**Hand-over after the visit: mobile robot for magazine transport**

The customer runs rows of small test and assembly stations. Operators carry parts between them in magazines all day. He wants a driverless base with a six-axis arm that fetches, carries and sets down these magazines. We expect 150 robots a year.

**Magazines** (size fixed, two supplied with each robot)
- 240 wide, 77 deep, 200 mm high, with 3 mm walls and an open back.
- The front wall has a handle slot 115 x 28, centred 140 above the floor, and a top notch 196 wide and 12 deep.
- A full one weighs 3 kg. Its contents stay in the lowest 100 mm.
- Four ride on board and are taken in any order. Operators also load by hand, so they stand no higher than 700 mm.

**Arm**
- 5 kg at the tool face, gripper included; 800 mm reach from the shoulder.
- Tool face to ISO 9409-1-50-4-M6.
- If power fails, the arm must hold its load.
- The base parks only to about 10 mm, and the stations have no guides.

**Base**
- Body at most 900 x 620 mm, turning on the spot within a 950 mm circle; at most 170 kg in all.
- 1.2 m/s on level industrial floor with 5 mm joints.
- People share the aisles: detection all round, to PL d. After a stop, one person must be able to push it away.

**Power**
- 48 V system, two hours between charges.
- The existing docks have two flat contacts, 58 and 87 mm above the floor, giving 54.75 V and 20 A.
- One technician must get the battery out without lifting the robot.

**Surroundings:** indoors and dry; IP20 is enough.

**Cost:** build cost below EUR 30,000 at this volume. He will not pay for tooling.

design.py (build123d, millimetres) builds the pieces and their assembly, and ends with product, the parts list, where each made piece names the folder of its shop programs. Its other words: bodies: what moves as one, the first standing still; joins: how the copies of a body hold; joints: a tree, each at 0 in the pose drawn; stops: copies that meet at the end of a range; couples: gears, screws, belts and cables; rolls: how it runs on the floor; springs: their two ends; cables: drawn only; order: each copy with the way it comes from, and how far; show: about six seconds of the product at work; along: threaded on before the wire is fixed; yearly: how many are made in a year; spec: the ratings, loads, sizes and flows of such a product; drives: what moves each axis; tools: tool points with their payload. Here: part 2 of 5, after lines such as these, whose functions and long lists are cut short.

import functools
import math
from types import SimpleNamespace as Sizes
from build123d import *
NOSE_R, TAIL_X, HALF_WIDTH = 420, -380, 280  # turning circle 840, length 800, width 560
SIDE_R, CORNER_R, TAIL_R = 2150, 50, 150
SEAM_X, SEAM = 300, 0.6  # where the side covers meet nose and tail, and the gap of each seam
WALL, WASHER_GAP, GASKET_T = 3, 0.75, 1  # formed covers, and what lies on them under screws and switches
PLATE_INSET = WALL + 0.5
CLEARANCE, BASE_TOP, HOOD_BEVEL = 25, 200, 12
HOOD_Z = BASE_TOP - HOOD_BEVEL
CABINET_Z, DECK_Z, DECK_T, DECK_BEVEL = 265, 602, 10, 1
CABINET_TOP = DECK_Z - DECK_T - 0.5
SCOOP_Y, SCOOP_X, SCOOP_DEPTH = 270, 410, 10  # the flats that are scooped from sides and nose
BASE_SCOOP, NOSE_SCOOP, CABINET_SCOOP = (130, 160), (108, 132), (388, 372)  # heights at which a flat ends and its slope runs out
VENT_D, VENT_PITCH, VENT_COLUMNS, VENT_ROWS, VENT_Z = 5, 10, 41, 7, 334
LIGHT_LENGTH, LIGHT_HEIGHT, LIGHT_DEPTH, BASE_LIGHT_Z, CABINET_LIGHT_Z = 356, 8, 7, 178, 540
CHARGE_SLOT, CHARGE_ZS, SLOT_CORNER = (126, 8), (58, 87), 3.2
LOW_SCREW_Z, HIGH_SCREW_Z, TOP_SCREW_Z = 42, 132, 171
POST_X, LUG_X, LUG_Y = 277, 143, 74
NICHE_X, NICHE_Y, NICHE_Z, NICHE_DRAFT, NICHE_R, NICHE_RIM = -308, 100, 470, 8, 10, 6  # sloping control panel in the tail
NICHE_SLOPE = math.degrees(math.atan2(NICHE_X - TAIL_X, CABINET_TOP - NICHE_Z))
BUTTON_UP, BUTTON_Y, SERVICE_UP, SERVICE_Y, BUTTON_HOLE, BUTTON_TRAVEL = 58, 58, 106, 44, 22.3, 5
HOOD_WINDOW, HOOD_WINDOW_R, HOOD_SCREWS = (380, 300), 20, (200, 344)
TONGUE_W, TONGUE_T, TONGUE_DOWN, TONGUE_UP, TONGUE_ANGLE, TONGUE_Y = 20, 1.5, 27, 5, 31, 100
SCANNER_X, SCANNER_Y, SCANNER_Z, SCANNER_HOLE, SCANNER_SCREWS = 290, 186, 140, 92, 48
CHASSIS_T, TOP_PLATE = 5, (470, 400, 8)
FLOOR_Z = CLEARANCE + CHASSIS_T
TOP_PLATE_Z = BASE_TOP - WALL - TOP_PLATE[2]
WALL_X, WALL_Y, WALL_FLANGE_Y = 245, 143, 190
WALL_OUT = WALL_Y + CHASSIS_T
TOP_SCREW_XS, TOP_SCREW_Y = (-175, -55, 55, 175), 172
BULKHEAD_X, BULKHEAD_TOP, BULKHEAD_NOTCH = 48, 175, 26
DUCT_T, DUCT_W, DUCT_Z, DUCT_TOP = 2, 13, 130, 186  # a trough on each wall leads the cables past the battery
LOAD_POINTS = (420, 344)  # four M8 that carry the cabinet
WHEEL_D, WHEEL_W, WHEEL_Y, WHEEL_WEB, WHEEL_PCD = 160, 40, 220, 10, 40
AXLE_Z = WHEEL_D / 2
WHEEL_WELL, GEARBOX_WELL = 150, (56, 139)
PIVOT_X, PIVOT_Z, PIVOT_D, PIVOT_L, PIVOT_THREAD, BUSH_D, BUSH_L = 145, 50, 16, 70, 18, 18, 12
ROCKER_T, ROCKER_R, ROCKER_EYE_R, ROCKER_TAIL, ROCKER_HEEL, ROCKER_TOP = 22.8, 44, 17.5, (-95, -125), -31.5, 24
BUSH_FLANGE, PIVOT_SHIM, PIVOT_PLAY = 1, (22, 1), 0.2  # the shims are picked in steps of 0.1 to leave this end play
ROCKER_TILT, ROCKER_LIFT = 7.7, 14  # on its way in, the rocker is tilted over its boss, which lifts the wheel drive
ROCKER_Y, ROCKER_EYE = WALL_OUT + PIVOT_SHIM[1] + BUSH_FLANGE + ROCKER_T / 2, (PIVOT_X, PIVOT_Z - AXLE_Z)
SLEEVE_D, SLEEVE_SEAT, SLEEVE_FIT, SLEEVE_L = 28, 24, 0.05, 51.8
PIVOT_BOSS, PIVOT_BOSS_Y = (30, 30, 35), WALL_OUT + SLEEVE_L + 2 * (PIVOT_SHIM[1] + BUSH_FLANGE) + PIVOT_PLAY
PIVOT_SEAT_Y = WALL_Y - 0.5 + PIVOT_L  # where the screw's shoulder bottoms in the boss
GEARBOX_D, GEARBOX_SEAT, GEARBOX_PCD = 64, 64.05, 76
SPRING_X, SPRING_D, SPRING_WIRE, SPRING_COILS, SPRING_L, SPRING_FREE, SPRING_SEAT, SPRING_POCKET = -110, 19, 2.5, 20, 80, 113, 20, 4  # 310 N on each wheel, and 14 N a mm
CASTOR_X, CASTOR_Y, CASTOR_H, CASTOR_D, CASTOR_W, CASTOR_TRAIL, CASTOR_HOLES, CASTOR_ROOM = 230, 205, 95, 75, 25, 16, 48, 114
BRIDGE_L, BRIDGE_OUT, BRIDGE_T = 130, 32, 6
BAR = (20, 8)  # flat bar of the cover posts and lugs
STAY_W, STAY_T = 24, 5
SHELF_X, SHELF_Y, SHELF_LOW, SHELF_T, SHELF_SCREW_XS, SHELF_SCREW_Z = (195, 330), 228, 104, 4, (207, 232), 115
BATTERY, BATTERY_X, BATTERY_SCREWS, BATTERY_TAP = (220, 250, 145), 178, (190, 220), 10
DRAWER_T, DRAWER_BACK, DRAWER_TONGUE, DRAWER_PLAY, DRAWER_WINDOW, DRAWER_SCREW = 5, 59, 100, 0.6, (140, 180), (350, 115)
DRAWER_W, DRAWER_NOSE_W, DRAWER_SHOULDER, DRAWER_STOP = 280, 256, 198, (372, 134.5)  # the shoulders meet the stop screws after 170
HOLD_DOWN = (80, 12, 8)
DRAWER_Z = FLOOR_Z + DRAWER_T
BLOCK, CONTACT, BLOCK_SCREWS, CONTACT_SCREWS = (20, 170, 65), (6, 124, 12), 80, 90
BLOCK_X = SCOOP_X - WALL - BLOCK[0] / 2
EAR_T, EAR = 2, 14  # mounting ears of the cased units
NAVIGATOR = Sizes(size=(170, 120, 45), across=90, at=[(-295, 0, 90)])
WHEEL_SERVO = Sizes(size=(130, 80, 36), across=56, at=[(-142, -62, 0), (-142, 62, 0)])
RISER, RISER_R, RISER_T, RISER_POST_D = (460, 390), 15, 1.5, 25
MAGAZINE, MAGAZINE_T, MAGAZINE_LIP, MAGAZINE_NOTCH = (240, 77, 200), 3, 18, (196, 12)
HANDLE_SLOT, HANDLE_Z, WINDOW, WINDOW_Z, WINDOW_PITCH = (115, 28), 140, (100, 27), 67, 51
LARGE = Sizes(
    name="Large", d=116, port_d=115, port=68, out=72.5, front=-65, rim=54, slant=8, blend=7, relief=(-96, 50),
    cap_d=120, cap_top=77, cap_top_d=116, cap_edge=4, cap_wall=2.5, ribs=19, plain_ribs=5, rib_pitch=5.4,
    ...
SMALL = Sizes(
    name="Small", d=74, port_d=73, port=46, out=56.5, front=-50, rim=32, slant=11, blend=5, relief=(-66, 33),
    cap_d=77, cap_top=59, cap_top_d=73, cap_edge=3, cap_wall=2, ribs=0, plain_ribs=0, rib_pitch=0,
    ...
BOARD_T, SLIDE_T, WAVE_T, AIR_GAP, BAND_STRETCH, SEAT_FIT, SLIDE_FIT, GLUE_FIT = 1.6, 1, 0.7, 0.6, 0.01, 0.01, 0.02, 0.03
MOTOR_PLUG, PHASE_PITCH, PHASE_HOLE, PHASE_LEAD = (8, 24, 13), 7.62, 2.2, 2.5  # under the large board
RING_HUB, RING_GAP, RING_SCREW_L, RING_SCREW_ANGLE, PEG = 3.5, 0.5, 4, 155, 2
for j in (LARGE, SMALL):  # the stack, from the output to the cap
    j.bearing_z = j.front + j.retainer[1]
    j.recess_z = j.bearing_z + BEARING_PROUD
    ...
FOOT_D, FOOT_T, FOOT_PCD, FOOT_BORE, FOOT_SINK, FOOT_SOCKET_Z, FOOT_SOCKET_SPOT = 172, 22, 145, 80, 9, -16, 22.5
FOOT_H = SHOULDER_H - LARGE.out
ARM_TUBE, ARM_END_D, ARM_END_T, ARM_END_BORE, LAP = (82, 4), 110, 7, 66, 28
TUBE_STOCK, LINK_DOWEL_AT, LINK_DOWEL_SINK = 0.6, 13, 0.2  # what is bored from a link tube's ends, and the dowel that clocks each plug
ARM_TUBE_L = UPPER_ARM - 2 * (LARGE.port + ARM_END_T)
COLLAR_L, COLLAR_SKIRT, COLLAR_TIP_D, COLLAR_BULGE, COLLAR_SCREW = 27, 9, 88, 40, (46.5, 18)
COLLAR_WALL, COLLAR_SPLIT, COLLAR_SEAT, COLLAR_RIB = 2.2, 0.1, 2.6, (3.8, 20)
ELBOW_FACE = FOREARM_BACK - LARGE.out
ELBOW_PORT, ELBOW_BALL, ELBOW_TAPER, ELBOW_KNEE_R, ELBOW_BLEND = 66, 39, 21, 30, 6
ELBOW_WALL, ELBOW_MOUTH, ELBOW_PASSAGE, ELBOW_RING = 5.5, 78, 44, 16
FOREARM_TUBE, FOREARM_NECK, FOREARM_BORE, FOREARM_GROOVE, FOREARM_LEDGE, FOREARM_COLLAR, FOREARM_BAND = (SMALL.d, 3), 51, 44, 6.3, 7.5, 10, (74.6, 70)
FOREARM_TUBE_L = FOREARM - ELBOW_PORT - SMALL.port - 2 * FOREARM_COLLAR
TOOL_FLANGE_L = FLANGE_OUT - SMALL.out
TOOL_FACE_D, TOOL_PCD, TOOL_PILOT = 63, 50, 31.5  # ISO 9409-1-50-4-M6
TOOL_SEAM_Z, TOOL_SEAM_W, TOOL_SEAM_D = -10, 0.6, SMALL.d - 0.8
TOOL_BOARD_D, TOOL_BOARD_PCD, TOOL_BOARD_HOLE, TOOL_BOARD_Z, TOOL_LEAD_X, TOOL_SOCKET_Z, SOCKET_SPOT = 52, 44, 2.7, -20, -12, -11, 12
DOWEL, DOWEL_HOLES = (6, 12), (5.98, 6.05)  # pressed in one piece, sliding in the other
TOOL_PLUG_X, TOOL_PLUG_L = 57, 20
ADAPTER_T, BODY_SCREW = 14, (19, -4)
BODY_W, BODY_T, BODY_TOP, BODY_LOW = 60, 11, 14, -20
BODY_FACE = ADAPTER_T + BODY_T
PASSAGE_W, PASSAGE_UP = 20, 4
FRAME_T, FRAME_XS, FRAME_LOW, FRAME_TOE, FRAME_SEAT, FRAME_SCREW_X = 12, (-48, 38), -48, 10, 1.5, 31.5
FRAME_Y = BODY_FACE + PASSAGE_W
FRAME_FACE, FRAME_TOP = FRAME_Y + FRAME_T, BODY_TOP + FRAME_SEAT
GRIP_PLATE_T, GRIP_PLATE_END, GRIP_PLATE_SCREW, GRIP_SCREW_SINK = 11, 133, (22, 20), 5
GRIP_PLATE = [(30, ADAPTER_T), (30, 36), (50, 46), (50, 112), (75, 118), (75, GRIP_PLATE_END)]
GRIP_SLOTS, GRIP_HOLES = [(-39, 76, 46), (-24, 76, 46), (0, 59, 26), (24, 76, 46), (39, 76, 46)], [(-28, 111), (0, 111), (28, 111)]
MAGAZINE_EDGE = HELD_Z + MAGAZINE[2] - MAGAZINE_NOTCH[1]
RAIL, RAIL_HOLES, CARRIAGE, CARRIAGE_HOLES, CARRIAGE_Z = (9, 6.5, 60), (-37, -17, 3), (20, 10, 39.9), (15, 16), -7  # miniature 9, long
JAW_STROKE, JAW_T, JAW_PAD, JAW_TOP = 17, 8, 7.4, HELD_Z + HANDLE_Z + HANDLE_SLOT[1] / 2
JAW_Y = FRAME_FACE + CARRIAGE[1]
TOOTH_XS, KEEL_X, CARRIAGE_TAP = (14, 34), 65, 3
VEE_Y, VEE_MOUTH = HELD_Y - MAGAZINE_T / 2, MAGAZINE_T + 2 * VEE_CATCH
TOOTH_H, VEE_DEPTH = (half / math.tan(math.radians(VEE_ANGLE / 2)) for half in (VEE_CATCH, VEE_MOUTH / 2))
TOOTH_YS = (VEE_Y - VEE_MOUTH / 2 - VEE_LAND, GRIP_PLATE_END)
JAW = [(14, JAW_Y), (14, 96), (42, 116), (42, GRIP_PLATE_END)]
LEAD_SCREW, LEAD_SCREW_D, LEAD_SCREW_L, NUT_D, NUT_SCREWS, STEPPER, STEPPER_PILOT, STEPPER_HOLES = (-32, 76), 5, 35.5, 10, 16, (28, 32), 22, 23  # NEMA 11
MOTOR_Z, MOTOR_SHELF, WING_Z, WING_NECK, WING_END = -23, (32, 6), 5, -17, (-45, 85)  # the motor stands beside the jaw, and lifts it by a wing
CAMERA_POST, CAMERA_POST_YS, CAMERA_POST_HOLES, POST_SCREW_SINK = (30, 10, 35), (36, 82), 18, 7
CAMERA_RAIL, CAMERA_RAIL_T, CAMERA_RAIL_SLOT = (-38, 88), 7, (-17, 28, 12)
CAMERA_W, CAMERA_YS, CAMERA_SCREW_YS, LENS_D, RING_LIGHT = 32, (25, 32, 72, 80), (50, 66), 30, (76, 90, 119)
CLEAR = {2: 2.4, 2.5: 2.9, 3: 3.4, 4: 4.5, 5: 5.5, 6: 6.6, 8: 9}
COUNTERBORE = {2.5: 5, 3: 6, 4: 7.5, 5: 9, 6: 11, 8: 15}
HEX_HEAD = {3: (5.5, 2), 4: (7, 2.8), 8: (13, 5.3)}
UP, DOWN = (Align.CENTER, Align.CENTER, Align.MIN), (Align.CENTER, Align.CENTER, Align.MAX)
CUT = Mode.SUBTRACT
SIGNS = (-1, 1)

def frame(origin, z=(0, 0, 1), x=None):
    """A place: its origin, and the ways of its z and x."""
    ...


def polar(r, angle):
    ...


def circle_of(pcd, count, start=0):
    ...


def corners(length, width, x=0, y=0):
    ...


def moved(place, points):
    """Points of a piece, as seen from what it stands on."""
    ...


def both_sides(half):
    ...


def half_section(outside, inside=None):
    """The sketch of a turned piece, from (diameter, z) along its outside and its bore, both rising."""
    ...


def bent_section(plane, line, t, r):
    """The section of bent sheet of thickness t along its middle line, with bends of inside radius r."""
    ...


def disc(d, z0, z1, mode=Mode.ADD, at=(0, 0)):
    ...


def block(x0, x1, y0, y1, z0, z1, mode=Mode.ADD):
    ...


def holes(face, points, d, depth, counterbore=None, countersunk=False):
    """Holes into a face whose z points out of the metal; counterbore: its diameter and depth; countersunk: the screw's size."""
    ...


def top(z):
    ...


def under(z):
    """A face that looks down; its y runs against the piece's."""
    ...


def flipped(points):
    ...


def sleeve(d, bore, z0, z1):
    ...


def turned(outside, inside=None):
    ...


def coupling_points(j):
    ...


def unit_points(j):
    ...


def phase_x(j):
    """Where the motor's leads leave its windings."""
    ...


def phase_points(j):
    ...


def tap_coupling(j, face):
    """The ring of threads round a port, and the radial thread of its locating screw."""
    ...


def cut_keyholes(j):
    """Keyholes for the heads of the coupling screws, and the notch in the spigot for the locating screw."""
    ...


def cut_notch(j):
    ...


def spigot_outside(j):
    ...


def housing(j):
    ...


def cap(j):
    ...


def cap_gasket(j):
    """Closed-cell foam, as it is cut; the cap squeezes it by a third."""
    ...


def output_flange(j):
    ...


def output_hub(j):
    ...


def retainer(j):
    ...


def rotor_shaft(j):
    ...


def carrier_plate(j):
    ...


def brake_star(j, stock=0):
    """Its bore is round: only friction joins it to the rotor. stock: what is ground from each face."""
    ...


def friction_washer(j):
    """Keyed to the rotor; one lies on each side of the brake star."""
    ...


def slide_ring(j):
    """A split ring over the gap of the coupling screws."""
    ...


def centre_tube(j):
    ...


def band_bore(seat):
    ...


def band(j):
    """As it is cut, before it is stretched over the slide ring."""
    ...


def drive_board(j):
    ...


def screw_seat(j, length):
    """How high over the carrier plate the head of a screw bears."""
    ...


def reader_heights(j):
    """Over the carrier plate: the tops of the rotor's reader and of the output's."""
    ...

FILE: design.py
def make_rotor_encoder_reader(j):
    """A peg sets its gap to the ring, and it takes the peg of the output's reader."""
    high, peg = reader_heights(j)[0], (j.unit_screw[0], 0)
    with BuildPart() as part:
        block(j.foot[0], j.foot[1], -j.foot[2] / 2, j.foot[2] / 2, 0, high)
        block(j.ring[0] / 2 + 0.3, j.foot[0], -4, 4, j.ring_z - j.plate_top, high)
        disc(PEG - 0.03, -PEG, 0, at=peg)
        holes(top(high), [peg], PEG, PEG + 0.5)
        holes(top(high), unit_points(j), CLEAR[j.unit_m], high)
    return part.part


def make_output_encoder_reader(j):
    (low, high), seat = reader_heights(j), screw_seat(j, j.reader_l)
    with BuildPart() as part:
        block(j.foot[0], j.foot[1], -j.foot[2] / 2, j.foot[2] / 2, low, seat)
        block(j.ring[0] / 2 + 0.3, j.foot[1], -4, 4, low, high)
        disc(PEG - 0.03, low - PEG, low, at=(j.unit_screw[0], 0))
        holes(top(seat), unit_points(j), CLEAR[j.unit_m], seat - low)
    return part.part


def make_motor_connector(j):
    """The header under the large drive board, with the keyed plug of the motor's leads in it."""
    x, (depth, width, height) = phase_x(j), MOTOR_PLUG
    with BuildPart() as part:
        block(x - depth / 2, x + depth / 2, -width / 2, width / 2, -height / 2, 0)
        block(x - depth / 2 + 0.6, x + depth / 2 - 0.6, 0.6 - width / 2, width / 2 - 0.6, -height, -height / 2)
        block(x - depth / 2 - 1.2, x, -2, 2, 2 - height, -2)  # latch
        for p in phase_points(j):
            disc(PHASE_HOLE - 0.2, 0, BOARD_T + 1, at=p)
    return part.part


def post_floor(m, length):
    """Where the thread in a standoff ends."""
    return max(length - 2 * m - 1, 2)


def hexagon_post(m, length, stud):
    with BuildPart() as part:
        with BuildSketch():
            RegularPolygon(HEX_HEAD[m][0] / 2, 6, major_radius=False, rotation=30)
        extrude(amount=length)
        disc(m, -stud, 0)
        disc(m, post_floor(m, length), length, CUT)
    return part.part


def make_board_post(j):
    return hexagon_post(j.m, j.post_l, j.post_stud)


def make_cap_post(j):
    return hexagon_post(j.m, j.upper_post_l, j.upper_stud)


# ---------------------------------------------------------------- the two sizes of each made piece
def make_large_housing():
    return housing(LARGE)


def make_small_housing():
    return housing(SMALL)


def make_large_cap():
    return cap(LARGE)


def make_small_cap():
    return cap(SMALL)


def make_large_output_flange():
    return output_flange(LARGE)


def make_small_output_flange():
    return output_flange(SMALL)


def make_large_output_hub():
    return output_hub(LARGE)


def make_small_output_hub():
    return output_hub(SMALL)


def make_large_retainer():
    return retainer(LARGE)


def make_small_retainer():
    return retainer(SMALL)


def make_large_rotor_shaft():
    return rotor_shaft(LARGE)


def make_small_rotor_shaft():
    return rotor_shaft(SMALL)


def make_large_centre_tube():
    return centre_tube(LARGE)


def make_small_centre_tube():
    return centre_tube(SMALL)


def make_large_carrier_plate():
    return carrier_plate(LARGE)


def make_small_carrier_plate():
    return carrier_plate(SMALL)


def make_large_brake_star():
    return brake_star(LARGE)


def make_small_brake_star():
    return brake_star(SMALL)


def make_large_friction_washer():
    return friction_washer(LARGE)


def make_small_friction_washer():
    return friction_washer(SMALL)


def make_large_cap_gasket():
    return cap_gasket(LARGE)


def make_small_cap_gasket():
    return cap_gasket(SMALL)


def make_large_slide_ring():
    return slide_ring(LARGE)


def make_small_slide_ring():
    return slide_ring(SMALL)


def make_large_band():
    return band(LARGE)


def make_small_band():
    return band(SMALL)


def make_large_drive_board():
    return drive_board(LARGE)


def make_small_drive_board():
    return drive_board(SMALL)


# ================================================================ foot, links and tool flange
def foot_section():
    j, z = LARGE, FOOT_T - FOOT_H
    return ([(FOOT_D - 2, -FOOT_H), (FOOT_D, 1 - FOOT_H), (FOOT_D, z - 2), (FOOT_D - 4, z), (j.port_d, z), (j.port_d, 0)],
            [(FOOT_BORE, -FOOT_H), (FOOT_BORE, -j.spigot - 0.5), (j.pilot, -j.spigot - 0.5), (j.pilot, -0.5), (j.pilot + 1, 0)])


FOOT_SOCKET_FACE = frame((-LARGE.port_d / 2 + 1.5, 0, FOOT_SOCKET_Z), (-1, 0, 0), (0, 1, 0))


def make_foot():
    with BuildPart() as part:
        revolve(half_section(*foot_section()), Axis.Z)
        tap_coupling(LARGE, Location())
        holes(top(FOOT_T - FOOT_H), circle_of(FOOT_PCD, 4, 45), CLEAR[8], FOOT_T, (COUNTERBORE[8], FOOT_SINK))
        holes(under(-FOOT_H), circle_of(FOOT_PCD, 2, 90), DOWEL_HOLES[1], DOWEL[1] / 2 + 2)  # dowels in the deck
        holes(FOOT_SOCKET_FACE * top(2), [(0, 0)], 16, 22, (FOOT_SOCKET_SPOT, 2))
    return part.part


def link_seat(tube):
    return tube[0] - 2 * tube[1] + TUBE_STOCK


def link_dowel_face(tube, z):
    """On the outside of a link's tube, in line with the locating notches."""
    return frame((tube[0] / 2, 0, z), (1, 0, 0))


def link_tube_section(tube, length):
    bore, seat, deep = tube[0] - 2 * tube[1], link_seat(tube), LAP + 1
    return ([(tube[0], 0), (tube[0], length)],
            [(seat + 0.8, 0), (seat, 0.4), (seat, deep), (bore, deep + 0.5), (bore, length - deep - 0.5), (seat, length - deep), (seat, length - 0.4), (seat + 0.8, length)])


def bored_tube(tube, length):
    with BuildPart() as part:
        revolve(half_section(*link_tube_section(tube, length)), Axis.Z)
        for z in (LINK_DOWEL_AT, length - LINK_DOWEL_AT):
            holes(link_dowel_face(tube, z), [(0, 0)], DOWEL_HOLES[1], DOWEL[1])
    return part.part


def arm_end_section():
    j, plug, end = LARGE, link_seat(ARM_TUBE) - 0.1, ARM_END_T + LAP
    return (spigot_outside(j) + [(ARM_END_D, 0), (ARM_END_D, ARM_END_T), (plug, ARM_END_T), (plug, end - 1), (plug - 1.5, end)],
            [(j.pilot - 2 * j.spigot_wall, -j.spigot), (j.pilot - 2 * j.spigot_wall, 0), (ARM_END_BORE, 0), (ARM_END_BORE, end)])


def make_upper_arm_end():
    with BuildPart() as part:
        revolve(half_section(*arm_end_section()), Axis.Z)
        holes(top(ARM_END_T), coupling_points(LARGE), CLEAR[LARGE.m], ARM_END_T)
        cut_notch(LARGE)
        holes(link_dowel_face(ARM_TUBE, ARM_END_T + LINK_DOWEL_AT), [(0, 0)], DOWEL_HOLES[0], DOWEL[1])
    return part.part


def make_upper_arm_tube():
    return bored_tube(ARM_TUBE, ARM_TUBE_L)


def collar_dome(inset, low):
    """The collar's outside, or the room in it."""
    rim, tip = LARGE.band_d / 2 - inset, (COLLAR_TIP_D / 2 - 0.6 * inset, COLLAR_L - 0.8 * inset)
    with BuildPart() as part:
        with BuildSketch(Plane.XZ):
            with BuildLine():
                Polyline(tip, (0, tip[1]), (0, low), (rim + 0.02 * (COLLAR_SKIRT - low), low), (rim, COLLAR_SKIRT))
                RadiusArc((rim, COLLAR_SKIRT), tip, inset - COLLAR_BULGE)
            make_face()
        revolve(axis=Axis.Z)
    return part.part


def collar_room():
    """What the mould's core fills: all but a wall at each end, and the rib that takes the screw."""
    x, z = COLLAR_SCREW
    with BuildPart() as room:
        add(collar_dome(COLLAR_WALL, 0.1))
        with BuildSketch(Plane.XY.offset(z - 3)):
            Rectangle(LARGE.d + 10, 2 * (COLLAR_SPLIT + COLLAR_WALL))
            with Locations((-x, 0)):
                RectangleRounded(*COLLAR_RIB, 1.5)
        extrude(amount=COLLAR_L, taper=-0.7, mode=CUT)
        with Locations((0, 0, 0.1)):
            Cone(ARM_TUBE[0] / 2 + 0.3, ARM_TUBE[0] / 2, COLLAR_L - 3, align=UP)
        disc(ARM_TUBE[0], COLLAR_L - 2.9, COLLAR_L)
    return room.part


def collar_blank():
    with BuildPart() as part:
        add(collar_dome(0, 0.1))
        add(collar_room(), mode=CUT)
        split(bisect_by=COLLAR_JOINT, keep=Keep.TOP)
    return part.part


COLLAR_JOINT = Plane((0, COLLAR_SPLIT, 0), z_dir=(0, *polar(1, -0.6)))


def collar_pins(length=90):
    """The room of one screw with its head, and the other's pilot hole."""
    x, z = COLLAR_SCREW
    seat = frame((x, 0, z), (0, 1, 0)) * turned([(2.5, 0), (2.5, COLLAR_SEAT), (4.6, COLLAR_SEAT), (4.6 + length / 40, length)])
    return seat, frame((-x, COLLAR_RIB[1] / 2 - 1.5, z), (0, -1, 0)) * Cylinder(0.85, length, align=UP)


def make_collar_half():
    """Half of the cone that covers the upper arm's screws."""
    pins = collar_pins()
    with BuildPart() as part:
        add(collar_blank())
        add(pins, mode=CUT)
    return part.part


ELBOW_TOP = frame((0, 0, ELBOW_FACE), (0, 0, 1), (-1, 0, 0))
ELBOW_SIDE = frame((ELBOW_PORT, 0, 0), (1, 0, 0), (0, 0, -1))


def dome(inset, high):
    """The elbow tapers from the joint's face to a ball round the forearm's axis."""
    r, ball = LARGE.port_d / 2 - inset, ELBOW_BALL - inset
    x, z = polar(ball, -ELBOW_TAPER)
    knee = z + (r - x) / math.tan(math.radians(ELBOW_TAPER))
    with BuildPart() as part:
        with BuildSketch(Plane.XZ) as section:
            with BuildLine():
                CenterArc((0, 0), ball, -90, 90 - ELBOW_TAPER)
                Polyline((x, z), (r, knee), (r, 2 * ELBOW_FACE), (0, 2 * ELBOW_FACE), (0, -ball))
            make_face()
            fillet(section.vertices().sort_by_distance((r, knee))[0], ELBOW_KNEE_R - inset)
        revolve(axis=Axis.Z)
        split(bisect_by=Plane.XY.offset(high), keep=Keep.BOTTOM)
    return Rot(0, 0, 180) * part.part


def elbow_skin(past=0):
    with BuildPart() as skin:
        add(dome(0, ELBOW_FACE + past))
        with Locations(ELBOW_SIDE * top(past)):
            Cylinder(SMALL.port_d / 2, ELBOW_PORT + past, align=DOWN)
        crease = skin.edges().filter_by(lambda edge: edge.geom_type != GeomType.LINE and 0 < edge.center().X < ELBOW_PORT - 1 and abs(math.hypot(edge.center().Y, edge.center().Z) - SMALL.port_d / 2) < 0.01)
        fillet(crease, ELBOW_BLEND)
    return skin.part


def elbow_room(prints=0):
    with BuildPart() as room:
        add(dome(ELBOW_WALL, ELBOW_FACE - ELBOW_RING))
        fillet(room.faces().sort_by(Axis.Z)[-1].edges(), 4)
        disc(ELBOW_MOUTH, ELBOW_FACE - ELBOW_RING - 4, ELBOW_FACE + prints)
        with Locations(ELBOW_SIDE * top(prints)):
            Cylinder(ELBOW_PASSAGE / 2, ELBOW_PORT + prints, align=DOWN)
    return room.part


def make_elbow():
    with BuildPart() as part:
        add(elbow_skin())
        add(elbow_room(1), mode=CUT)
        for j, face in ((LARGE, ELBOW_TOP), (SMALL, ELBOW_SIDE)):
            holes(face, [(0, 0)], j.pilot, j.spigot + 0.5)
            tap_coupling(j, face)
    return part.part


def forearm_end_section():
    j, plug, end, bore = SMALL, link_seat(FOREARM_TUBE) - 0.1, FOREARM_COLLAR + LAP, SMALL.pilot - 2 * SMALL.spigot_wall
    ledge = FOREARM_BAND[1]
    return (spigot_outside(j) + [(j.d, 0), (j.d, j.flange_t), (FOREARM_NECK, j.flange_t), (FOREARM_NECK, FOREARM_GROOVE), (ledge, FOREARM_GROOVE), (ledge, FOREARM_LEDGE),
                                 (j.d, FOREARM_LEDGE), (j.d, FOREARM_COLLAR), (plug, FOREARM_COLLAR), (plug, end - 1), (plug - 1.5, end)],
            [(bore, -j.spigot), (bore, 0.5), (FOREARM_BORE, 0.5), (FOREARM_BORE, FOREARM_COLLAR + 1), (plug - 6, FOREARM_COLLAR + 5), (plug - 6, end)])


def make_forearm_end():
    with BuildPart() as part:
        revolve(half_section(*forearm_end_section()), Axis.Z)
        cut_keyholes(SMALL)
        holes(link_dowel_face(FOREARM_TUBE, FOREARM_COLLAR + LINK_DOWEL_AT), [(0, 0)], DOWEL_HOLES[0], DOWEL[1])
    return part.part


def make_forearm_tube():
    return bored_tube(FOREARM_TUBE, FOREARM_TUBE_L)


def make_forearm_band():
    return sleeve(FOREARM_BAND[0], band_bore(FOREARM_BAND[1]), SMALL.flange_t + 0.1, FOREARM_LEDGE - 0.1)


def tool_flange_section():
    j, z = SMALL, -TOOL_FLANGE_L
    return ([(TOOL_FACE_D - 1, z), (TOOL_FACE_D, z + 0.5), (TOOL_FACE_D, z + 6.5), (j.port_d - 3, z + 6.5), (j.port_d, z + 9), (j.port_d, -18), (j.d, -17.5), (j.d, 0)],
            [(TOOL_PILOT + 1, z), (TOOL_PILOT, z + 0.5), (TOOL_PILOT, z + 6), (0, z + 6), (0, TOOL_BOARD_Z - 4), (36, TOOL_BOARD_Z - 4), (36, TOOL_BOARD_Z), (j.pilot, TOOL_BOARD_Z), (j.pilot, -0.5), (j.pilot + 1, 0)])


SOCKET_FACE = frame((-SMALL.d / 2 + 1, 0, TOOL_SOCKET_Z), (-1, 0, 0), (0, 1, 0))


def make_tool_flange():
    with BuildPart() as part:
        revolve(half_section(*tool_flange_section()), Axis.Z)
        add(sleeve(SMALL.d + 1, TOOL_SEAM_D, TOOL_SEAM_Z, TOOL_SEAM_Z + TOOL_SEAM_W), mode=CUT)
        tap_coupling(SMALL, Location())
        holes(under(-TOOL_FLANGE_L), circle_of(TOOL_PCD, 4, 45), 6, 12)
        holes(under(-TOOL_FLANGE_L), flipped([polar(TOOL_PCD / 2, -90)]), DOWEL[0] + SEAT_FIT, 6.5)  # reamed to 6 H7, for the tool's dowel
        holes(top(TOOL_BOARD_Z), circle_of(TOOL_BOARD_PCD, 2), 2.5, 7)
        holes(SOCKET_FACE * top(1.5), [(0, 0)], 8, 12, (SOCKET_SPOT, 1.5))
    return part.part


def make_tool_board():
    with BuildPart() as part:
        disc(TOOL_BOARD_D, 0, BOARD_T)
        holes(top(BOARD_T), circle_of(TOOL_BOARD_PCD, 2), TOOL_BOARD_HOLE, BOARD_T)
    return part.part


def make_tool_socket():
    with BuildPart() as part:
        disc(8, -8, 0)
        disc(11, 0, 3)
        disc(10, 3, 9)
        disc(5, -8, 9, CUT)
        disc(8, 3.5, 9, CUT)
    return part.part


def make_tool_plug():
    """Its moulded tee sends one lead to the camera and one to the gripper"""
    reach = TOOL_PLUG_X + SOCKET_FACE.position.X
    with BuildPart() as part:
        disc(8, 4, 9)
        disc(10, 9, 14)
        disc(7, 14, reach)
        with Locations(frame((0, 0, reach), (1, 0, 0))):
            Cylinder(4, TOOL_PLUG_L)
    return part.part


def make_foot_socket():
    with BuildPart() as part:
        disc(16, -8, 0)
        with BuildSketch():
            RegularPolygon(9.5, 6, major_radius=False)
        extrude(amount=3.5)
        disc(17, 3.5, 12)
        disc(12, -8, 2, CUT)
    return part.part


def make_foot_plug():
    return turned([(21, 5), (21, 20), (20, 20), (15, 25)], [(17, 5), (17, 12), (0, 12), (0, 25)])


# ================================================================ gripper and camera
BODY_POINTS, PLATE_POINTS = [(s * BODY_SCREW[0], -BODY_SCREW[1]) for s in SIGNS], [(s * GRIP_PLATE_SCREW[0], GRIP_PLATE_SCREW[1]) for s in SIGNS]
FRAME_POINTS = [(s * FRAME_SCREW_X, FRAME_Y + FRAME_T / 2) for s in SIGNS]


def adapter_section():
    pilot = TOOL_PILOT - 0.03
    return [(pilot - 1, -4), (pilot, -3.5), (pilot, 0), (TOOL_FACE_D, 0), (TOOL_FACE_D, ADAPTER_T - 0.5), (TOOL_FACE_D - 1, ADAPTER_T)], [(20, -4), (20, ADAPTER_T)]


def make_tool_adapter():
    """Its z points out of the tool face, its y down."""
    with BuildPart() as part:
        revolve(half_section(*adapter_section()), Axis.Z)
        holes(top(ADAPTER_T), circle_of(TOOL_PCD, 4, 45), CLEAR[6], ADAPTER_T, (COUNTERBORE[6], 6.5))
        holes(top(ADAPTER_T), BODY_POINTS, 6, ADAPTER_T)
        holes(top(ADAPTER_T), [(0, -TOOL_PCD / 2)], DOWEL_HOLES[0], ADAPTER_T)  # dowel, pressed in
    return part.part


def ahead(y):
    """A face of the gripper that looks away from the tool face: x across, y down."""
    return frame((0, y, 0), (0, 1, 0), (1, 0, 0))


def make_gripper_body():
    with BuildPart() as part:
        block(-BODY_W / 2, BODY_W / 2, ADAPTER_T, BODY_FACE, BODY_LOW, BODY_TOP)
        fillet(part.edges().filter_by(Axis.Y).group_by(Axis.Z)[0], 8)
        holes(ahead(BODY_FACE), BODY_POINTS, CLEAR[6], BODY_T, (COUNTERBORE[6], 6.5))
        holes(top(BODY_TOP), PLATE_POINTS, 5, 10.5)
    return part.part


def make_jaw_frame():
    """Hangs under the gripper plate, and carries the jaw's rail and the motor"""
    (x0, x1), (x, y), (width, t) = FRAME_XS, LEAD_SCREW, MOTOR_SHELF
    with BuildPart() as part:
        with BuildSketch(Plane.XZ.offset(-FRAME_FACE)):
            Polygon((x0, FRAME_LOW), (FRAME_TOE, FRAME_LOW), (x1, 0), (x1, FRAME_TOP), (x0, FRAME_TOP), align=None)
        extrude(amount=FRAME_T)
        block(x - width / 2, x + width / 2, FRAME_FACE, y + width / 2, MOTOR_Z, MOTOR_Z + t)
        holes(ahead(FRAME_FACE), [(0, -z) for z in RAIL_HOLES], 3, FRAME_T)
        holes(top(FRAME_TOP), FRAME_POINTS, 4, 12)
        holes(top(MOTOR_Z + t), [LEAD_SCREW], STEPPER_PILOT + 0.1, t)
        holes(top(MOTOR_Z + t), corners(STEPPER_HOLES, STEPPER_HOLES, x, y), CLEAR[2.5], t)
    return part.part


def camera_post_points():
    return [(s * CAMERA_POST_HOLES / 2, y) for y in CAMERA_POST_YS for s in SIGNS]


def cut_vee(mouth, into):
    """A vee groove right across the gripper, from the height of its mouth upward (1) or downward (-1)."""
    with BuildSketch(Plane.YZ) as vee:
        Polygon(*[(VEE_Y - VEE_MOUTH / 2, mouth), (VEE_Y + VEE_MOUTH / 2, mouth), (VEE_Y, mouth + into * VEE_DEPTH)][::into], align=None)
    extrude(vee.sketch, amount=MAGAZINE[0] / 2, both=True, mode=CUT)


def make_gripper_plate():
    high = BODY_TOP + GRIP_PLATE_T
    with BuildPart() as part:
        with BuildSketch(Plane.XY.offset(BODY_TOP)) as outline:
            Polygon(*both_sides(GRIP_PLATE), align=None)
            fillet(outline.vertices(), 5.5)
            for x, y, length in GRIP_SLOTS:
                with Locations((x, y)):
                    SlotOverall(length, 9, rotation=90, mode=CUT)
            with Locations(*GRIP_HOLES):
                Circle(5, mode=CUT)
        extrude(amount=GRIP_PLATE_T)
        block(-KEEL_X, KEEL_X, *TOOTH_YS, MAGAZINE_EDGE - TOOTH_H, BODY_TOP)
        cut_vee(MAGAZINE_EDGE - TOOTH_H, 1)  # takes the magazine's edge
        block(-KEEL_X, KEEL_X, BODY_FACE, FRAME_FACE, BODY_TOP, FRAME_TOP, CUT)  # its step locates the jaw's frame
        block(-KEEL_X, KEEL_X, BODY_FACE, FRAME_Y, BODY_TOP, BODY_TOP + PASSAGE_UP, CUT)
        for m, points in ((5, PLATE_POINTS), (4, FRAME_POINTS)):
            holes(top(high), points, CLEAR[m], GRIP_PLATE_T, (COUNTERBORE[m], GRIP_SCREW_SINK))
        holes(under(BODY_TOP), flipped(camera_post_points()), CLEAR[4], GRIP_PLATE_T, (COUNTERBORE[4], POST_SCREW_SINK))
    return part.part


def jaw_blank():
    stem, pad, high, (x, y) = JAW[0][0], JAW_Y + JAW_PAD, WING_Z + JAW_T, LEAD_SCREW
    with BuildPart() as part:
        with BuildSketch(Plane.XY.offset(JAW_TOP)) as outline:
            Polygon(*both_sides(JAW), align=None)
            fillet(outline.vertices().filter_by(lambda v: v.Y > JAW_Y + 1), 6)
        extrude(amount=-JAW_T)
        block(-stem, stem, JAW_Y, pad, JAW_TOP, high)
        with BuildSketch(Plane.XY.offset(WING_Z)) as wing:
            Polygon((0, JAW_Y), (0, pad), (WING_NECK, pad), (WING_NECK + pad - WING_END[1], WING_END[1]), WING_END, (WING_END[0], JAW_Y), align=None)
            fillet(wing.vertices().filter_by(lambda v: v.X < -1), 6)
        extrude(amount=JAW_T)
        for side in SIGNS:  # ramped teeth before and behind the magazine's handle
            block(side * TOOTH_XS[0], side * TOOTH_XS[1], *TOOTH_YS, JAW_TOP, JAW_TOP + TOOTH_H)
        holes(ahead(pad), corners(*CARRIAGE_HOLES, 0, -CARRIAGE_Z), CLEAR[3], JAW_PAD)
        holes(top(high), [LEAD_SCREW], NUT_D + 0.2, JAW_T)
        holes(top(high), [(x + s * NUT_SCREWS / 2, y) for s in SIGNS], 2.5, JAW_T)
    return part.part


def make_jaw():
    with BuildPart() as part:
        add(jaw_blank())
        cut_vee(JAW_TOP + TOOTH_H, -1)
    return part.part


def make_jaw_rail():
    with BuildPart() as part:
        block(-RAIL[0] / 2, RAIL[0] / 2, FRAME_FACE, FRAME_FACE + RAIL[1], RAIL_HOLES[1] - RAIL[2] / 2, RAIL_HOLES[1] + RAIL[2] / 2)
        holes(ahead(FRAME_FACE + RAIL[1]), [(0, -z) for z in RAIL_HOLES], 3.5, RAIL[1], (6, 3.5))
    return part.part


def make_jaw_carriage():
    z0, z1 = CARRIAGE_Z - CARRIAGE[2] / 2, CARRIAGE_Z + CARRIAGE[2] / 2
    with BuildPart() as part:
        block(-CARRIAGE[0] / 2, CARRIAGE[0] / 2, FRAME_FACE + 2, JAW_Y, z0, z1)
        block(-RAIL[0] / 2 - 0.05, RAIL[0] / 2 + 0.05, FRAME_FACE, FRAME_FACE + RAIL[1] + 0.05, z0, z1, CUT)
        holes(ahead(JAW_Y), corners(*CARRIAGE_HOLES, 0, -CARRIAGE_Z), 3, CARRIAGE_TAP)
    return part.part


def make_gripper_motor():
    with BuildPart() as part:
        Box(STEPPER[0], STEPPER[0], STEPPER[1], align=DOWN)
        chamfer(part.edges().filter_by(Axis.Z), 1.5)
        disc(STEPPER_PILOT, 0, 2)
        disc(LEAD_SCREW_D + 0.1, -20, 2, CUT)
        holes(top(0), corners(STEPPER_HOLES, STEPPER_HOLES), 2.5, 5)
    return part.part


def make_gripper_lead_screw():
    with BuildPart() as part:
        disc(LEAD_SCREW_D, -19.9, LEAD_SCREW_L)
    return part.part


def make_gripper_nut():
    with BuildPart() as part:
        disc(22, 0, 3)
        disc(NUT_D, -JAW_T, 0)
        disc(LEAD_SCREW_D + 0.1, -JAW_T, 3, CUT)
        holes(top(3), [(s * NUT_SCREWS / 2, 0) for s in SIGNS], CLEAR[2.5], 3)
    return part.part


def make_camera_post():
    with BuildPart() as part:
        Box(*CAMERA_POST, align=UP)
        holes(top(CAMERA_POST[2]), [(s * CAMERA_POST_HOLES / 2, 0) for s in SIGNS], CLEAR[4], CAMERA_POST[2])
    return part.part


def make_camera_rail():
    with BuildPart() as part:
        with BuildSketch() as outline:
            with Locations((0, sum(CAMERA_RAIL) / 2)):
                Rectangle(CAMERA_POST[0], CAMERA_RAIL[1] - CAMERA_RAIL[0])
            fillet(outline.vertices().group_by(Axis.Y)[0], 10)
            with Locations((0, CAMERA_RAIL_SLOT[0])):
                SlotOverall(*CAMERA_RAIL_SLOT[1:], rotation=90, mode=CUT)
        extrude(amount=CAMERA_RAIL_T)
        holes(top(CAMERA_RAIL_T), camera_post_points(), 4, CAMERA_RAIL_T)
        holes(top(CAMERA_RAIL_T), [(0, y) for y in CAMERA_SCREW_YS] + [(0, 10)], CLEAR[3], CAMERA_RAIL_T)
    return part.part


def camera_case(z0, z1):
    """A length of the camera's case: z along its line of sight, y down."""
    with BuildPart() as part:
        with BuildSketch(Plane.XY.offset(z0)):
            RectangleRounded(CAMERA_W, CAMERA_W, 4)
        extrude(amount=z1 - z0)
    return part.part


def make_camera_body():
    with BuildPart() as part:
        add(camera_case(*CAMERA_YS[1:3]))
        for z in CAMERA_SCREW_YS:
            holes(frame((0, CAMERA_W / 2, z), (0, 1, 0)), [(0, 0)], 3, 6.5)
    return part.part


def make_camera_back():
    with BuildPart() as part:
        add(camera_case(*CAMERA_YS[:2]))
        disc(12, CAMERA_YS[0] - 11, CAMERA_YS[0], at=(0, -7))
        disc(9, CAMERA_YS[0] - 9, CAMERA_YS[0], at=(0, 8))
    return part.part


def make_camera_lens():
    with BuildPart() as part:
        add(camera_case(*CAMERA_YS[2:]))
        disc(LENS_D, CAMERA_YS[3], RING_LIGHT[2] - 5)
        with Locations((0, 0, RING_LIGHT[2] - 5)):
            Cone(6, LENS_D / 2 - 3, 4, align=DOWN, mode=CUT)
    return part.part


def make_ring_light():
    d, back, face = RING_LIGHT
    return turned([(d - 4, back), (d, back + 2), (d, face)], [(LENS_D, back), (LENS_D, back + 8), (LENS_D + 4, back + 8), (LENS_D + 4, face - 5), (d - 6, face - 5), (d - 6, face)])


def make_ring_light_diffuser():
    return sleeve(RING_LIGHT[0] - 6, LENS_D + 4, RING_LIGHT[2] - 5, RING_LIGHT[2] - 1)


def make_magazine():
    """The slotted wall lies at y = 0, the open back towards -y."""
    length, depth, height = MAGAZINE
    t = MAGAZINE_T
    x, y = length / 2 - t / 2, -depth + t / 2
    floor = length / 2 - 3 * t
    with BuildPart() as part:
        extrude(bent_section(Plane.XY, [(MAGAZINE_LIP - length / 2, y), (-x, y), (-x, -t / 2), (x, -t / 2), (x, y), (length / 2 - MAGAZINE_LIP, y)], t, t), amount=height, dir=(0, 0, 1))
        block(-length, length, -3 * t, 0, 0, 3 * t, CUT)  # reliefs where the bends meet
        extrude(bent_section(Plane.YZ, [(-t / 2, 4 * t), (-t / 2, t / 2), (t + 1 - depth, t / 2)], t, t), amount=floor, both=True)
        with BuildSketch(Plane.XZ):
            with Locations((0, height)):
                RectangleRounded(MAGAZINE_NOTCH[0], 2 * MAGAZINE_NOTCH[1], 4)
            with Locations((0, HANDLE_Z)):
                SlotOverall(*HANDLE_SLOT)
            with Locations((0, WINDOW_Z)):
                with GridLocations(WINDOW_PITCH, 0, 4, 1):
                    SlotOverall(*WINDOW, rotation=90)
        extrude(amount=t, mode=CUT)
    return part.part


# ================================================================ covers
@functools.cache
def plan(inset=0):
    """The outline of base and cabinet, or a line inside it."""
    with BuildSketch() as outline:
        Circle(NOSE_R - inset)
        for side in SIGNS:
            with Locations((0, side * (HALF_WIDTH - SIDE_R))):
                Circle(SIDE_R - inset, mode=Mode.INTERSECT)
        with Locations((TAIL_X + inset, 0)):
            Rectangle(NOSE_R, 2 * NOSE_R, align=(Align.MAX, Align.CENTER), mode=CUT)
        fillet(outline.vertices().filter_by(lambda v: abs(v.Y) > 220 and abs(v.X) > 100), CORNER_R - inset)
        fillet(outline.vertices().filter_by(lambda v: abs(v.X - TAIL_X - inset) < 0.01), TAIL_R - inset)
    return outline.sketch

def scoop(plane, flat, heights, inset):
    """What a scoop takes away: a flat, and a slope that runs out into the bulge."""
    knee, out = heights
    way, slope = math.copysign(1, out - knee), math.atan2(SCOOP_DEPTH, abs(out - knee))
    knee, flat = knee + way * inset * math.tan(slope / 2), flat - inset
    with BuildSketch(plane) as cut:
        points = [(flat, knee - way * 300), (flat + 3 * SCOOP_DEPTH, knee - way * 300), (flat + 3 * SCOOP_DEPTH, knee + 3 * (out - heights[0])), (flat, knee)]
        Polygon(*points[::int(way)], align=None)
    return cut.sketch


def niche(inset=0):
    """The room of the control niche: a sloping panel between two drafted cheeks."""
    lean = math.radians(NICHE_SLOPE)
    with BuildPart() as part:
        block(TAIL_X - 50, TAIL_X + 150, -2 * NICHE_Y, 2 * NICHE_Y, NICHE_Z - 100, DECK_Z + 150)
        split(bisect_by=Plane((TAIL_X, 0, NICHE_Z), z_dir=(-math.cos(lean), 0, math.sin(lean))).offset(-inset), keep=Keep.TOP)
        for side in SIGNS:
            split(bisect_by=Plane((NICHE_X, side * NICHE_Y, 0), z_dir=(*polar(1, side * (90 - NICHE_DRAFT)), 0)).offset(inset), keep=Keep.BOTTOM)
        fillet(part.edges().filter_by(lambda edge: edge.center().Z > NICHE_Z and min(abs(edge.tangent_at().X), abs(edge.tangent_at().Z)) > 0.1), NICHE_R + inset)
    return part.part


def base_skin(inset=0, past=0):
    with BuildPart() as skin:
        extrude(Pos(0, 0, CLEARANCE - past) * plan(inset), amount=HOOD_Z - CLEARANCE + 2 * past)
        extrude(scoop(Plane.YZ, SCOOP_Y, BASE_SCOOP, inset), amount=SEAM_X, both=True, mode=CUT)
        extrude(scoop(Plane.XZ, SCOOP_X, NOSE_SCOOP, inset), amount=HALF_WIDTH, both=True, mode=CUT)
    return skin.part


def cabinet_skin(inset=0, past=0):
    with BuildPart() as skin:
        extrude(Pos(0, 0, CABINET_Z - past) * plan(inset), amount=CABINET_TOP - CABINET_Z + 2 * past)
        extrude(scoop(Plane.YZ, SCOOP_Y, CABINET_SCOOP, inset), amount=SEAM_X, both=True, mode=CUT)
        add(niche(inset), mode=CUT)
        rim = skin.faces().sort_by(Axis.X)[0].edges().filter_by(lambda edge: edge.center().Z > NICHE_Z - 10 and abs(edge.center().Y) < NICHE_Y + 12)
        fillet(rim, NICHE_RIM - inset)
    return skin.part


NOSE, TAIL, SIDE = (SEAM_X, 500, -300, 300), (-500, -SEAM_X, -300, 300), (SEAM - SEAM_X, SEAM_X - SEAM, 0, 300)


def shell(skin, stretch, z0=0, z1=DECK_Z):
    with BuildPart() as part:
        add(skin())
        add(skin(WALL, 1), mode=CUT)
        block(*stretch, z0, z1, Mode.INTERSECT)
    return part.part


def on_side(x, z, inset=0):
    """A place on the bulge of the +y side: z out of it, y up."""
    r = SIDE_R - inset
    out = Vector(x / SIDE_R, math.sqrt(1 - (x / SIDE_R) ** 2), 0)
    return frame(Vector(0, HALF_WIDTH - SIDE_R, z) + out * r, out, (-out.Y, out.X, 0))


def on_flat(x, y, z, angle):
    out = Vector(*polar(1, angle), 0)
    return frame((x, y, z), out, (-out.Y, out.X, 0))


SIDE_SCREWS = ([on_side(s * POST_X, z) for s in SIGNS for z in (LOW_SCREW_Z, HIGH_SCREW_Z)]
               + [on_flat(s * LUG_X, SCOOP_Y, LOW_SCREW_Z, 90) for s in SIGNS] + [on_side(0, TOP_SCREW_Z)])
NOSE_SCREWS = [on_flat(SCOOP_X, s * LUG_Y, LOW_SCREW_Z, 0) for s in SIGNS]
TAIL_SCREWS = [on_flat(TAIL_X, s * LUG_Y, LOW_SCREW_Z, 180) for s in SIGNS]
PANEL = frame((TAIL_X, 0, NICHE_Z), (-math.cos(math.radians(NICHE_SLOPE)), 0, math.sin(math.radians(NICHE_SLOPE))), (0, -1, 0))
BUTTONS, NUT_SEAT = [PANEL * Pos(s * BUTTON_Y, BUTTON_UP, GASKET_T) for s in (-1, 0, 1)], WALL + GASKET_T
SERVICE = [PANEL * Pos(s * SERVICE_Y, SERVICE_UP, GASKET_T) for s in (-1, 0, 1)]  # reset button, charging socket and brake release


def pierce(places, d):
    for place in places:
        holes(place * top(1), [(0, 0)], d, WALL + 3)


def cut_slots(size, heights):
    with BuildSketch(Plane.YZ.offset(SEAM_X + 40)) as slots:
        with Locations(*[(0, z) for z in heights]):
            RectangleRounded(*size, SLOT_CORNER)
    extrude(slots.sketch, amount=NOSE_R, mode=CUT)


LIGHT_SLOT = (LIGHT_LENGTH + 7, LIGHT_HEIGHT + 0.2)


def make_hood_nose():
    with BuildPart() as part:
        add(shell(base_skin, NOSE, z1=HOOD_Z - SEAM))
        cut_slots(LIGHT_SLOT, [BASE_LIGHT_Z])
        cut_slots(CHARGE_SLOT, CHARGE_ZS)
        pierce(NOSE_SCREWS, CLEAR[5])
    return part.part


def make_hood_tail():
    with BuildPart() as part:
        add(shell(base_skin, TAIL, z1=HOOD_Z - SEAM))
        pierce(TAIL_SCREWS, CLEAR[5])
    return part.part


def make_hood_tongue():
    """Its back is bonded to nose or tail at z = 0; its tip hooks under the bevel of the lid, whose edge is at y = 0"""
    t = TONGUE_T
    knee = WALL + t / 2 - (WALL + 0.2 + t / 2) * math.sqrt(2)
    with BuildPart() as part:
        extrude(bent_section(Plane.YZ, [(-TONGUE_DOWN, -t / 2), (knee, -t / 2), (TONGUE_UP, knee - TONGUE_UP - t / 2)], t, t), amount=TONGUE_W / 2, both=True)
    return part.part


def make_base_side_cover():
    with BuildPart() as part:
        add(shell(base_skin, SIDE, z1=HOOD_Z - SEAM))
        pierce(SIDE_SCREWS, CLEAR[5])
    return part.part


def hood_skin(inset=0, past=0):
    """The lid of the hood, with its bevel of 45 degrees."""
    edge, high = inset * math.sqrt(2) - past, BASE_TOP - inset
    with BuildPart() as skin:
        extrude(Pos(0, 0, HOOD_Z - past - 1) * plan(edge), amount=high - HOOD_Z + past + 1)
        chamfer(skin.faces().sort_by(Axis.Z)[-1].edges(), high - HOOD_Z + past)
        split(bisect_by=Plane.XY.offset(HOOD_Z - past), keep=Keep.TOP)
    return skin.part


SCANNER_POINTS = [(s * SCANNER_X, s * SCANNER_Y) for s in SIGNS]


def make_hood_top():
    with BuildPart() as part:
        add(hood_skin())
        add(hood_skin(WALL, 1), mode=CUT)
        with BuildSketch(Plane.XY.offset(BASE_TOP)):
            RectangleRounded(*HOOD_WINDOW, HOOD_WINDOW_R)
        extrude(amount=-WALL, mode=CUT)
        holes(top(BASE_TOP), SCANNER_POINTS, SCANNER_HOLE, WALL)
        holes(top(BASE_TOP), corners(*LOAD_POINTS), RISER_POST_D + 3, WALL)
        holes(top(BASE_TOP), corners(*HOOD_SCREWS), CLEAR[5], WALL)
    return part.part


def make_cabinet_nose():
    with BuildPart() as part:
        add(shell(cabinet_skin, NOSE))
        cut_slots(LIGHT_SLOT, [CABINET_LIGHT_Z])
    return part.part


def make_cabinet_tail():
    with BuildPart() as part:
        add(shell(cabinet_skin, TAIL))
        pierce(BUTTONS + SERVICE, BUTTON_HOLE)
    return part.part


def make_cabinet_side():
    with BuildPart() as part:
        add(shell(cabinet_skin, SIDE))
        with Locations(frame((0, HALF_WIDTH + 1, VENT_Z), (0, 1, 0), (1, 0, 0))):
            with GridLocations(VENT_PITCH, VENT_PITCH, VENT_COLUMNS, VENT_ROWS):
                Cylinder(VENT_D / 2, 2 * SCOOP_DEPTH, align=DOWN, mode=CUT)
    return part.part


def arc_strip(r0, r1, length, height):
    with BuildPart() as part:
        with BuildSketch(Plane.XY.offset(-height / 2)):
            Circle(r1)
            Circle(r0, mode=CUT)
            Rectangle(NOSE_R + 1, length, align=(Align.MIN, Align.CENTER), mode=Mode.INTERSECT)
        extrude(amount=height)
    return part.part


def make_light_strip():
    return arc_strip(NOSE_R - LIGHT_DEPTH, NOSE_R, LIGHT_LENGTH, LIGHT_HEIGHT)


def make_led_tape():
    return arc_strip(NOSE_R - LIGHT_DEPTH - 2, NOSE_R - LIGHT_DEPTH, LIGHT_LENGTH - 10, LIGHT_HEIGHT - 1)


# ================================================================ chassis
def unit_places(unit, z):
    return [Pos(x, y, z) * Rot(0, 0, turn) for x, y, turn in unit.at]


def ear_points(unit):
    return sorted(set(corners(unit.size[0] + EAR, unit.across)))


def unit_screws(*units):
    return [p for unit in units for place in unit_places(unit, 0) for p in moved(place, ear_points(unit))]


BATTERY_POINTS, DRAWER_POINTS = corners(*BATTERY_SCREWS, BATTERY_X), [(DRAWER_SCREW[0], s * DRAWER_SCREW[1]) for s in SIGNS]
DRAWER_STOPS = [(DRAWER_STOP[0], s * DRAWER_STOP[1]) for s in SIGNS]
BLOCK_POINTS = [(BLOCK_X, s * BLOCK_SCREWS / 2) for s in SIGNS]
BLOCK_BACK = frame((-BLOCK[0] / 2, 0, 0), (-1, 0, 0), (0, -1, 0))
GUARD_SPOT, GUARD_POINTS = BLOCK_BACK * Pos(0, sum(CHARGE_ZS) / 2 - DRAWER_Z), [(s * CONTACT_SCREWS / 2, 0) for s in SIGNS]
TOP_PLATE_POINTS = [(x, s * TOP_SCREW_Y) for x in TOP_SCREW_XS for s in SIGNS]


def make_chassis_floor():
    with BuildPart() as part:
        with BuildSketch(Plane.XY.offset(CLEARANCE)):
            add(plan(PLATE_INSET))
            Rectangle(2 * (SCOOP_X - PLATE_INSET), 2 * (SCOOP_Y - PLATE_INSET), mode=Mode.INTERSECT)
            with Locations(*[(0, s * (WHEEL_Y + WHEEL_W / 2)) for s in SIGNS]):  # wheel wells, open to the sides
                RectangleRounded(WHEEL_WELL, 2 * WHEEL_W + 10, 6, mode=CUT)
                RectangleRounded(GEARBOX_WELL[0], 2 * (WHEEL_Y - GEARBOX_WELL[1]) + WHEEL_W, 6, mode=CUT)
            with Locations(*corners(2 * CASTOR_X, 2 * CASTOR_Y)):
                Circle(CASTOR_ROOM / 2, mode=CUT)
            with Locations(*corners(2 * CASTOR_X, 2 * CASTOR_Y + CASTOR_ROOM)):
                Rectangle(CASTOR_ROOM / 2, CASTOR_ROOM / 2, mode=CUT)
        extrude(amount=CHASSIS_T)
        holes(top(FLOOR_Z), unit_screws(NAVIGATOR, WHEEL_SERVO), 4, CHASSIS_T)
        holes(top(FLOOR_Z), DRAWER_POINTS + DRAWER_STOPS, 5, CHASSIS_T)
    return part.part


def outward(y):
    """A face that looks along +y: x along the base, y down."""
    return frame((0, y, 0), (0, 1, 0), (1, 0, 0))


def make_chassis_wall():
    """The wall on the +y side; turned about, it is the other."""
    t = CHASSIS_T
    with BuildPart() as part:
        extrude(bent_section(Plane.YZ, [(WALL_Y + t / 2, FLOOR_Z), (WALL_Y + t / 2, TOP_PLATE_Z - t / 2), (WALL_FLANGE_Y, TOP_PLATE_Z - t / 2)], t, t), amount=WALL_X, both=True)
        with BuildSketch(Plane.XZ.offset(-WALL_OUT)):  # the wheel drive swings in here
            with Locations((0, FLOOR_Z)):
                SlotCenterToCenter(2 * (AXLE_Z + ROCKER_LIFT - FLOOR_Z), 2 * ROCKER_R + 6, rotation=90)
        extrude(amount=t, mode=CUT)
        holes(outward(WALL_OUT), [(s * PIVOT_X, -PIVOT_Z) for s in SIGNS], PIVOT_D, t)
        holes(outward(WALL_OUT), [(s * x, -SHELF_SCREW_Z) for x in SHELF_SCREW_XS for s in SIGNS], 5, t)
        holes(top(TOP_PLATE_Z), [(x, TOP_SCREW_Y) for x in TOP_SCREW_XS], 5, t)
        holes(top(TOP_PLATE_Z), [(s * LOAD_POINTS[0] / 2, LOAD_POINTS[1] / 2) for s in SIGNS], 10, t)
        holes(top(TOP_PLATE_Z), [(s * SPRING_X, ROCKER_Y) for s in SIGNS], CLEAR[6], t)
    return part.part


def make_pivot_boss():
    """Welded to the floor outside the rocker, and then bored in line with the wall. It takes shoulder and thread of the pivot screw, whose other end the wall carries."""
    length = PIVOT_BOSS[1]
    with BuildPart() as part:
        Box(*PIVOT_BOSS, align=UP)
        holes(frame((0, -length / 2, PIVOT_Z - FLOOR_Z), (0, -1, 0)), [(0, 0)], 12, length, (PIVOT_D, PIVOT_SEAT_Y - PIVOT_BOSS_Y))
    return part.part


def make_pivot_shim():
    return sleeve(PIVOT_SHIM[0], PIVOT_D + 0.1, 0, PIVOT_SHIM[1])


def sleeve_section():
    seat = SLEEVE_SEAT + SLEEVE_FIT
    return [(seat - 1, 0), (seat, 1), (seat, ROCKER_T), (SLEEVE_D, ROCKER_T), (SLEEVE_D, SLEEVE_L - 0.5), (SLEEVE_D - 1, SLEEVE_L)], [(BUSH_D, 0), (BUSH_D, SLEEVE_L)]


def make_pivot_sleeve():
    """Pressed into the rocker's eye from outside, it sets the two bushes wide apart."""
    return turned(*sleeve_section())


def make_hold_down():
    """Welded inside the wall, over the edge of the battery drawer."""
    with BuildPart() as part:
        Box(*HOLD_DOWN, align=UP)
    return part.part


def make_bulkhead():
    with BuildPart() as part:
        with BuildSketch():
            Rectangle(2 * WALL_Y, BULKHEAD_TOP - FLOOR_Z, align=(Align.CENTER, Align.MIN))
            with Locations(*[(s * WALL_Y, BULKHEAD_TOP - FLOOR_Z) for s in SIGNS]):  # the cables are laid in from above
                RectangleRounded(2 * BULKHEAD_NOTCH, 2 * (BULKHEAD_TOP - DUCT_Z - DUCT_T), 10, mode=CUT)
            with Locations((0, 75)):
                RectangleRounded(140, 90, 20, mode=CUT)
            Rectangle(DRAWER_TONGUE + 2 * DRAWER_PLAY, 2 * (DRAWER_T + DRAWER_PLAY), mode=CUT)  # takes the drawer's tongue
        extrude(amount=CHASSIS_T)
    return part.part


def make_cable_duct():
    """Stitch-welded inside the wall at y = 0, it keeps the cables off the sliding battery."""
    t = DUCT_T
    with BuildPart() as part:
        line = [(0, DUCT_Z + t / 2), (t / 2 - DUCT_W, DUCT_Z + t / 2), (t / 2 - DUCT_W, DUCT_TOP)]
        extrude(bent_section(Plane.YZ, line, t, t), amount=(WALL_X - BULKHEAD_X - CHASSIS_T) / 2, both=True)
    return part.part


def make_castor_bridge():
    """Welded to the floor, and at its inner end to the wall."""
    t = BRIDGE_T
    x, z = BRIDGE_L / 2 - t / 2, CASTOR_H + t / 2
    with BuildPart() as part:
        extrude(bent_section(Plane.XZ.offset(CASTOR_Y - WALL_OUT), [(-x, FLOOR_Z), (-x, z), (x, z), (x, FLOOR_Z)], t, t), amount=CASTOR_Y - WALL_OUT + BRIDGE_OUT, dir=(0, 1, 0))
        holes(top(CASTOR_H + t), corners(CASTOR_HOLES, CASTOR_HOLES), 6, t)
    return part.part


def cover_bar(heights):
    """Flat bar that stands on the floor, with its face behind the cover at z = 0 and its lowest thread at the origin."""
    with BuildPart() as part:
        block(-BAR[0] / 2, BAR[0] / 2, FLOOR_Z - LOW_SCREW_Z, heights[-1] - LOW_SCREW_Z + 10, -BAR[1], 0)
        holes(top(0), [(0, z - LOW_SCREW_Z) for z in heights], 5, BAR[1])
    return part.part


def make_cover_post():
    return cover_bar([LOW_SCREW_Z, HIGH_SCREW_Z])


def make_cover_lug():
    return cover_bar([LOW_SCREW_Z])


def make_cover_stay():
    """Reaches from under the wall's flange over the wheel to the side cover's top screw."""
    t, y = STAY_T, HALF_WIDTH - WALL - 0.05
    z = TOP_PLATE_Z - CHASSIS_T - t / 2
    with BuildPart() as part:
        extrude(bent_section(Plane.YZ, [(WALL_FLANGE_Y - 25, z), (y - t / 2, z), (y - t / 2, TOP_SCREW_Z - 10)], t, t), amount=STAY_W / 2, both=True)
        holes(outward(y), [(0, -TOP_SCREW_Z)], 5, t)
    return part.part


def make_top_plate():
    length, width, t = TOP_PLATE
    with BuildPart() as part:
        with BuildSketch():
            RectangleRounded(length, width, 15)
            with GridLocations(HOOD_WINDOW[0] / 2 + 25, 0, 2, 1):
                RectangleRounded(HOOD_WINDOW[0] / 2 - 5, 2 * WALL_Y - 6, 25, mode=CUT)
        extrude(amount=t)
        holes(top(t), TOP_PLATE_POINTS, CLEAR[5], t, countersunk=5)
        holes(top(t), corners(*LOAD_POINTS), 8, t)
        holes(top(t), corners(*HOOD_SCREWS), 5, t)
        holes(top(t), [(SPRING_X, s * ROCKER_Y) for s in SIGNS], 12, t)  # room for the heads of the spring guides' screws
    return part.part


def make_rocker():
    """The wheel's axis is z, y is up, and the middle of the thickness is z = 0."""
    with BuildPart() as part:
        with BuildSketch() as outline:
            Circle(ROCKER_R)
            SlotCenterPoint((ROCKER_EYE[0] / 2, ROCKER_EYE[1] / 2), ROCKER_EYE, 2 * ROCKER_EYE_R)
            Polygon((0, ROCKER_TOP), (ROCKER_TAIL[1], ROCKER_TOP), (ROCKER_TAIL[1], ROCKER_HEEL), (ROCKER_TAIL[0] - 8, ROCKER_HEEL), (ROCKER_TAIL[0] + 12, -ROCKER_TOP), (0, -ROCKER_TOP), align=None)
            fillet(outline.vertices().filter_by(lambda v: ROCKER_TAIL[0] < v.X < 50 and abs(v.Y) > 1), 12)
        extrude(amount=ROCKER_T / 2, both=True)
        holes(top(ROCKER_T / 2), [(0, 0)], GEARBOX_SEAT, ROCKER_T)
        holes(top(ROCKER_T / 2), [ROCKER_EYE], SLEEVE_SEAT, ROCKER_T)
        holes(top(ROCKER_T / 2), circle_of(GEARBOX_PCD, 4, 45), 5, ROCKER_T)
        holes(frame((SPRING_X, ROCKER_TOP, 0), (0, 1, 0)), [(0, 0)], SPRING_SEAT, SPRING_POCKET)
    return part.part
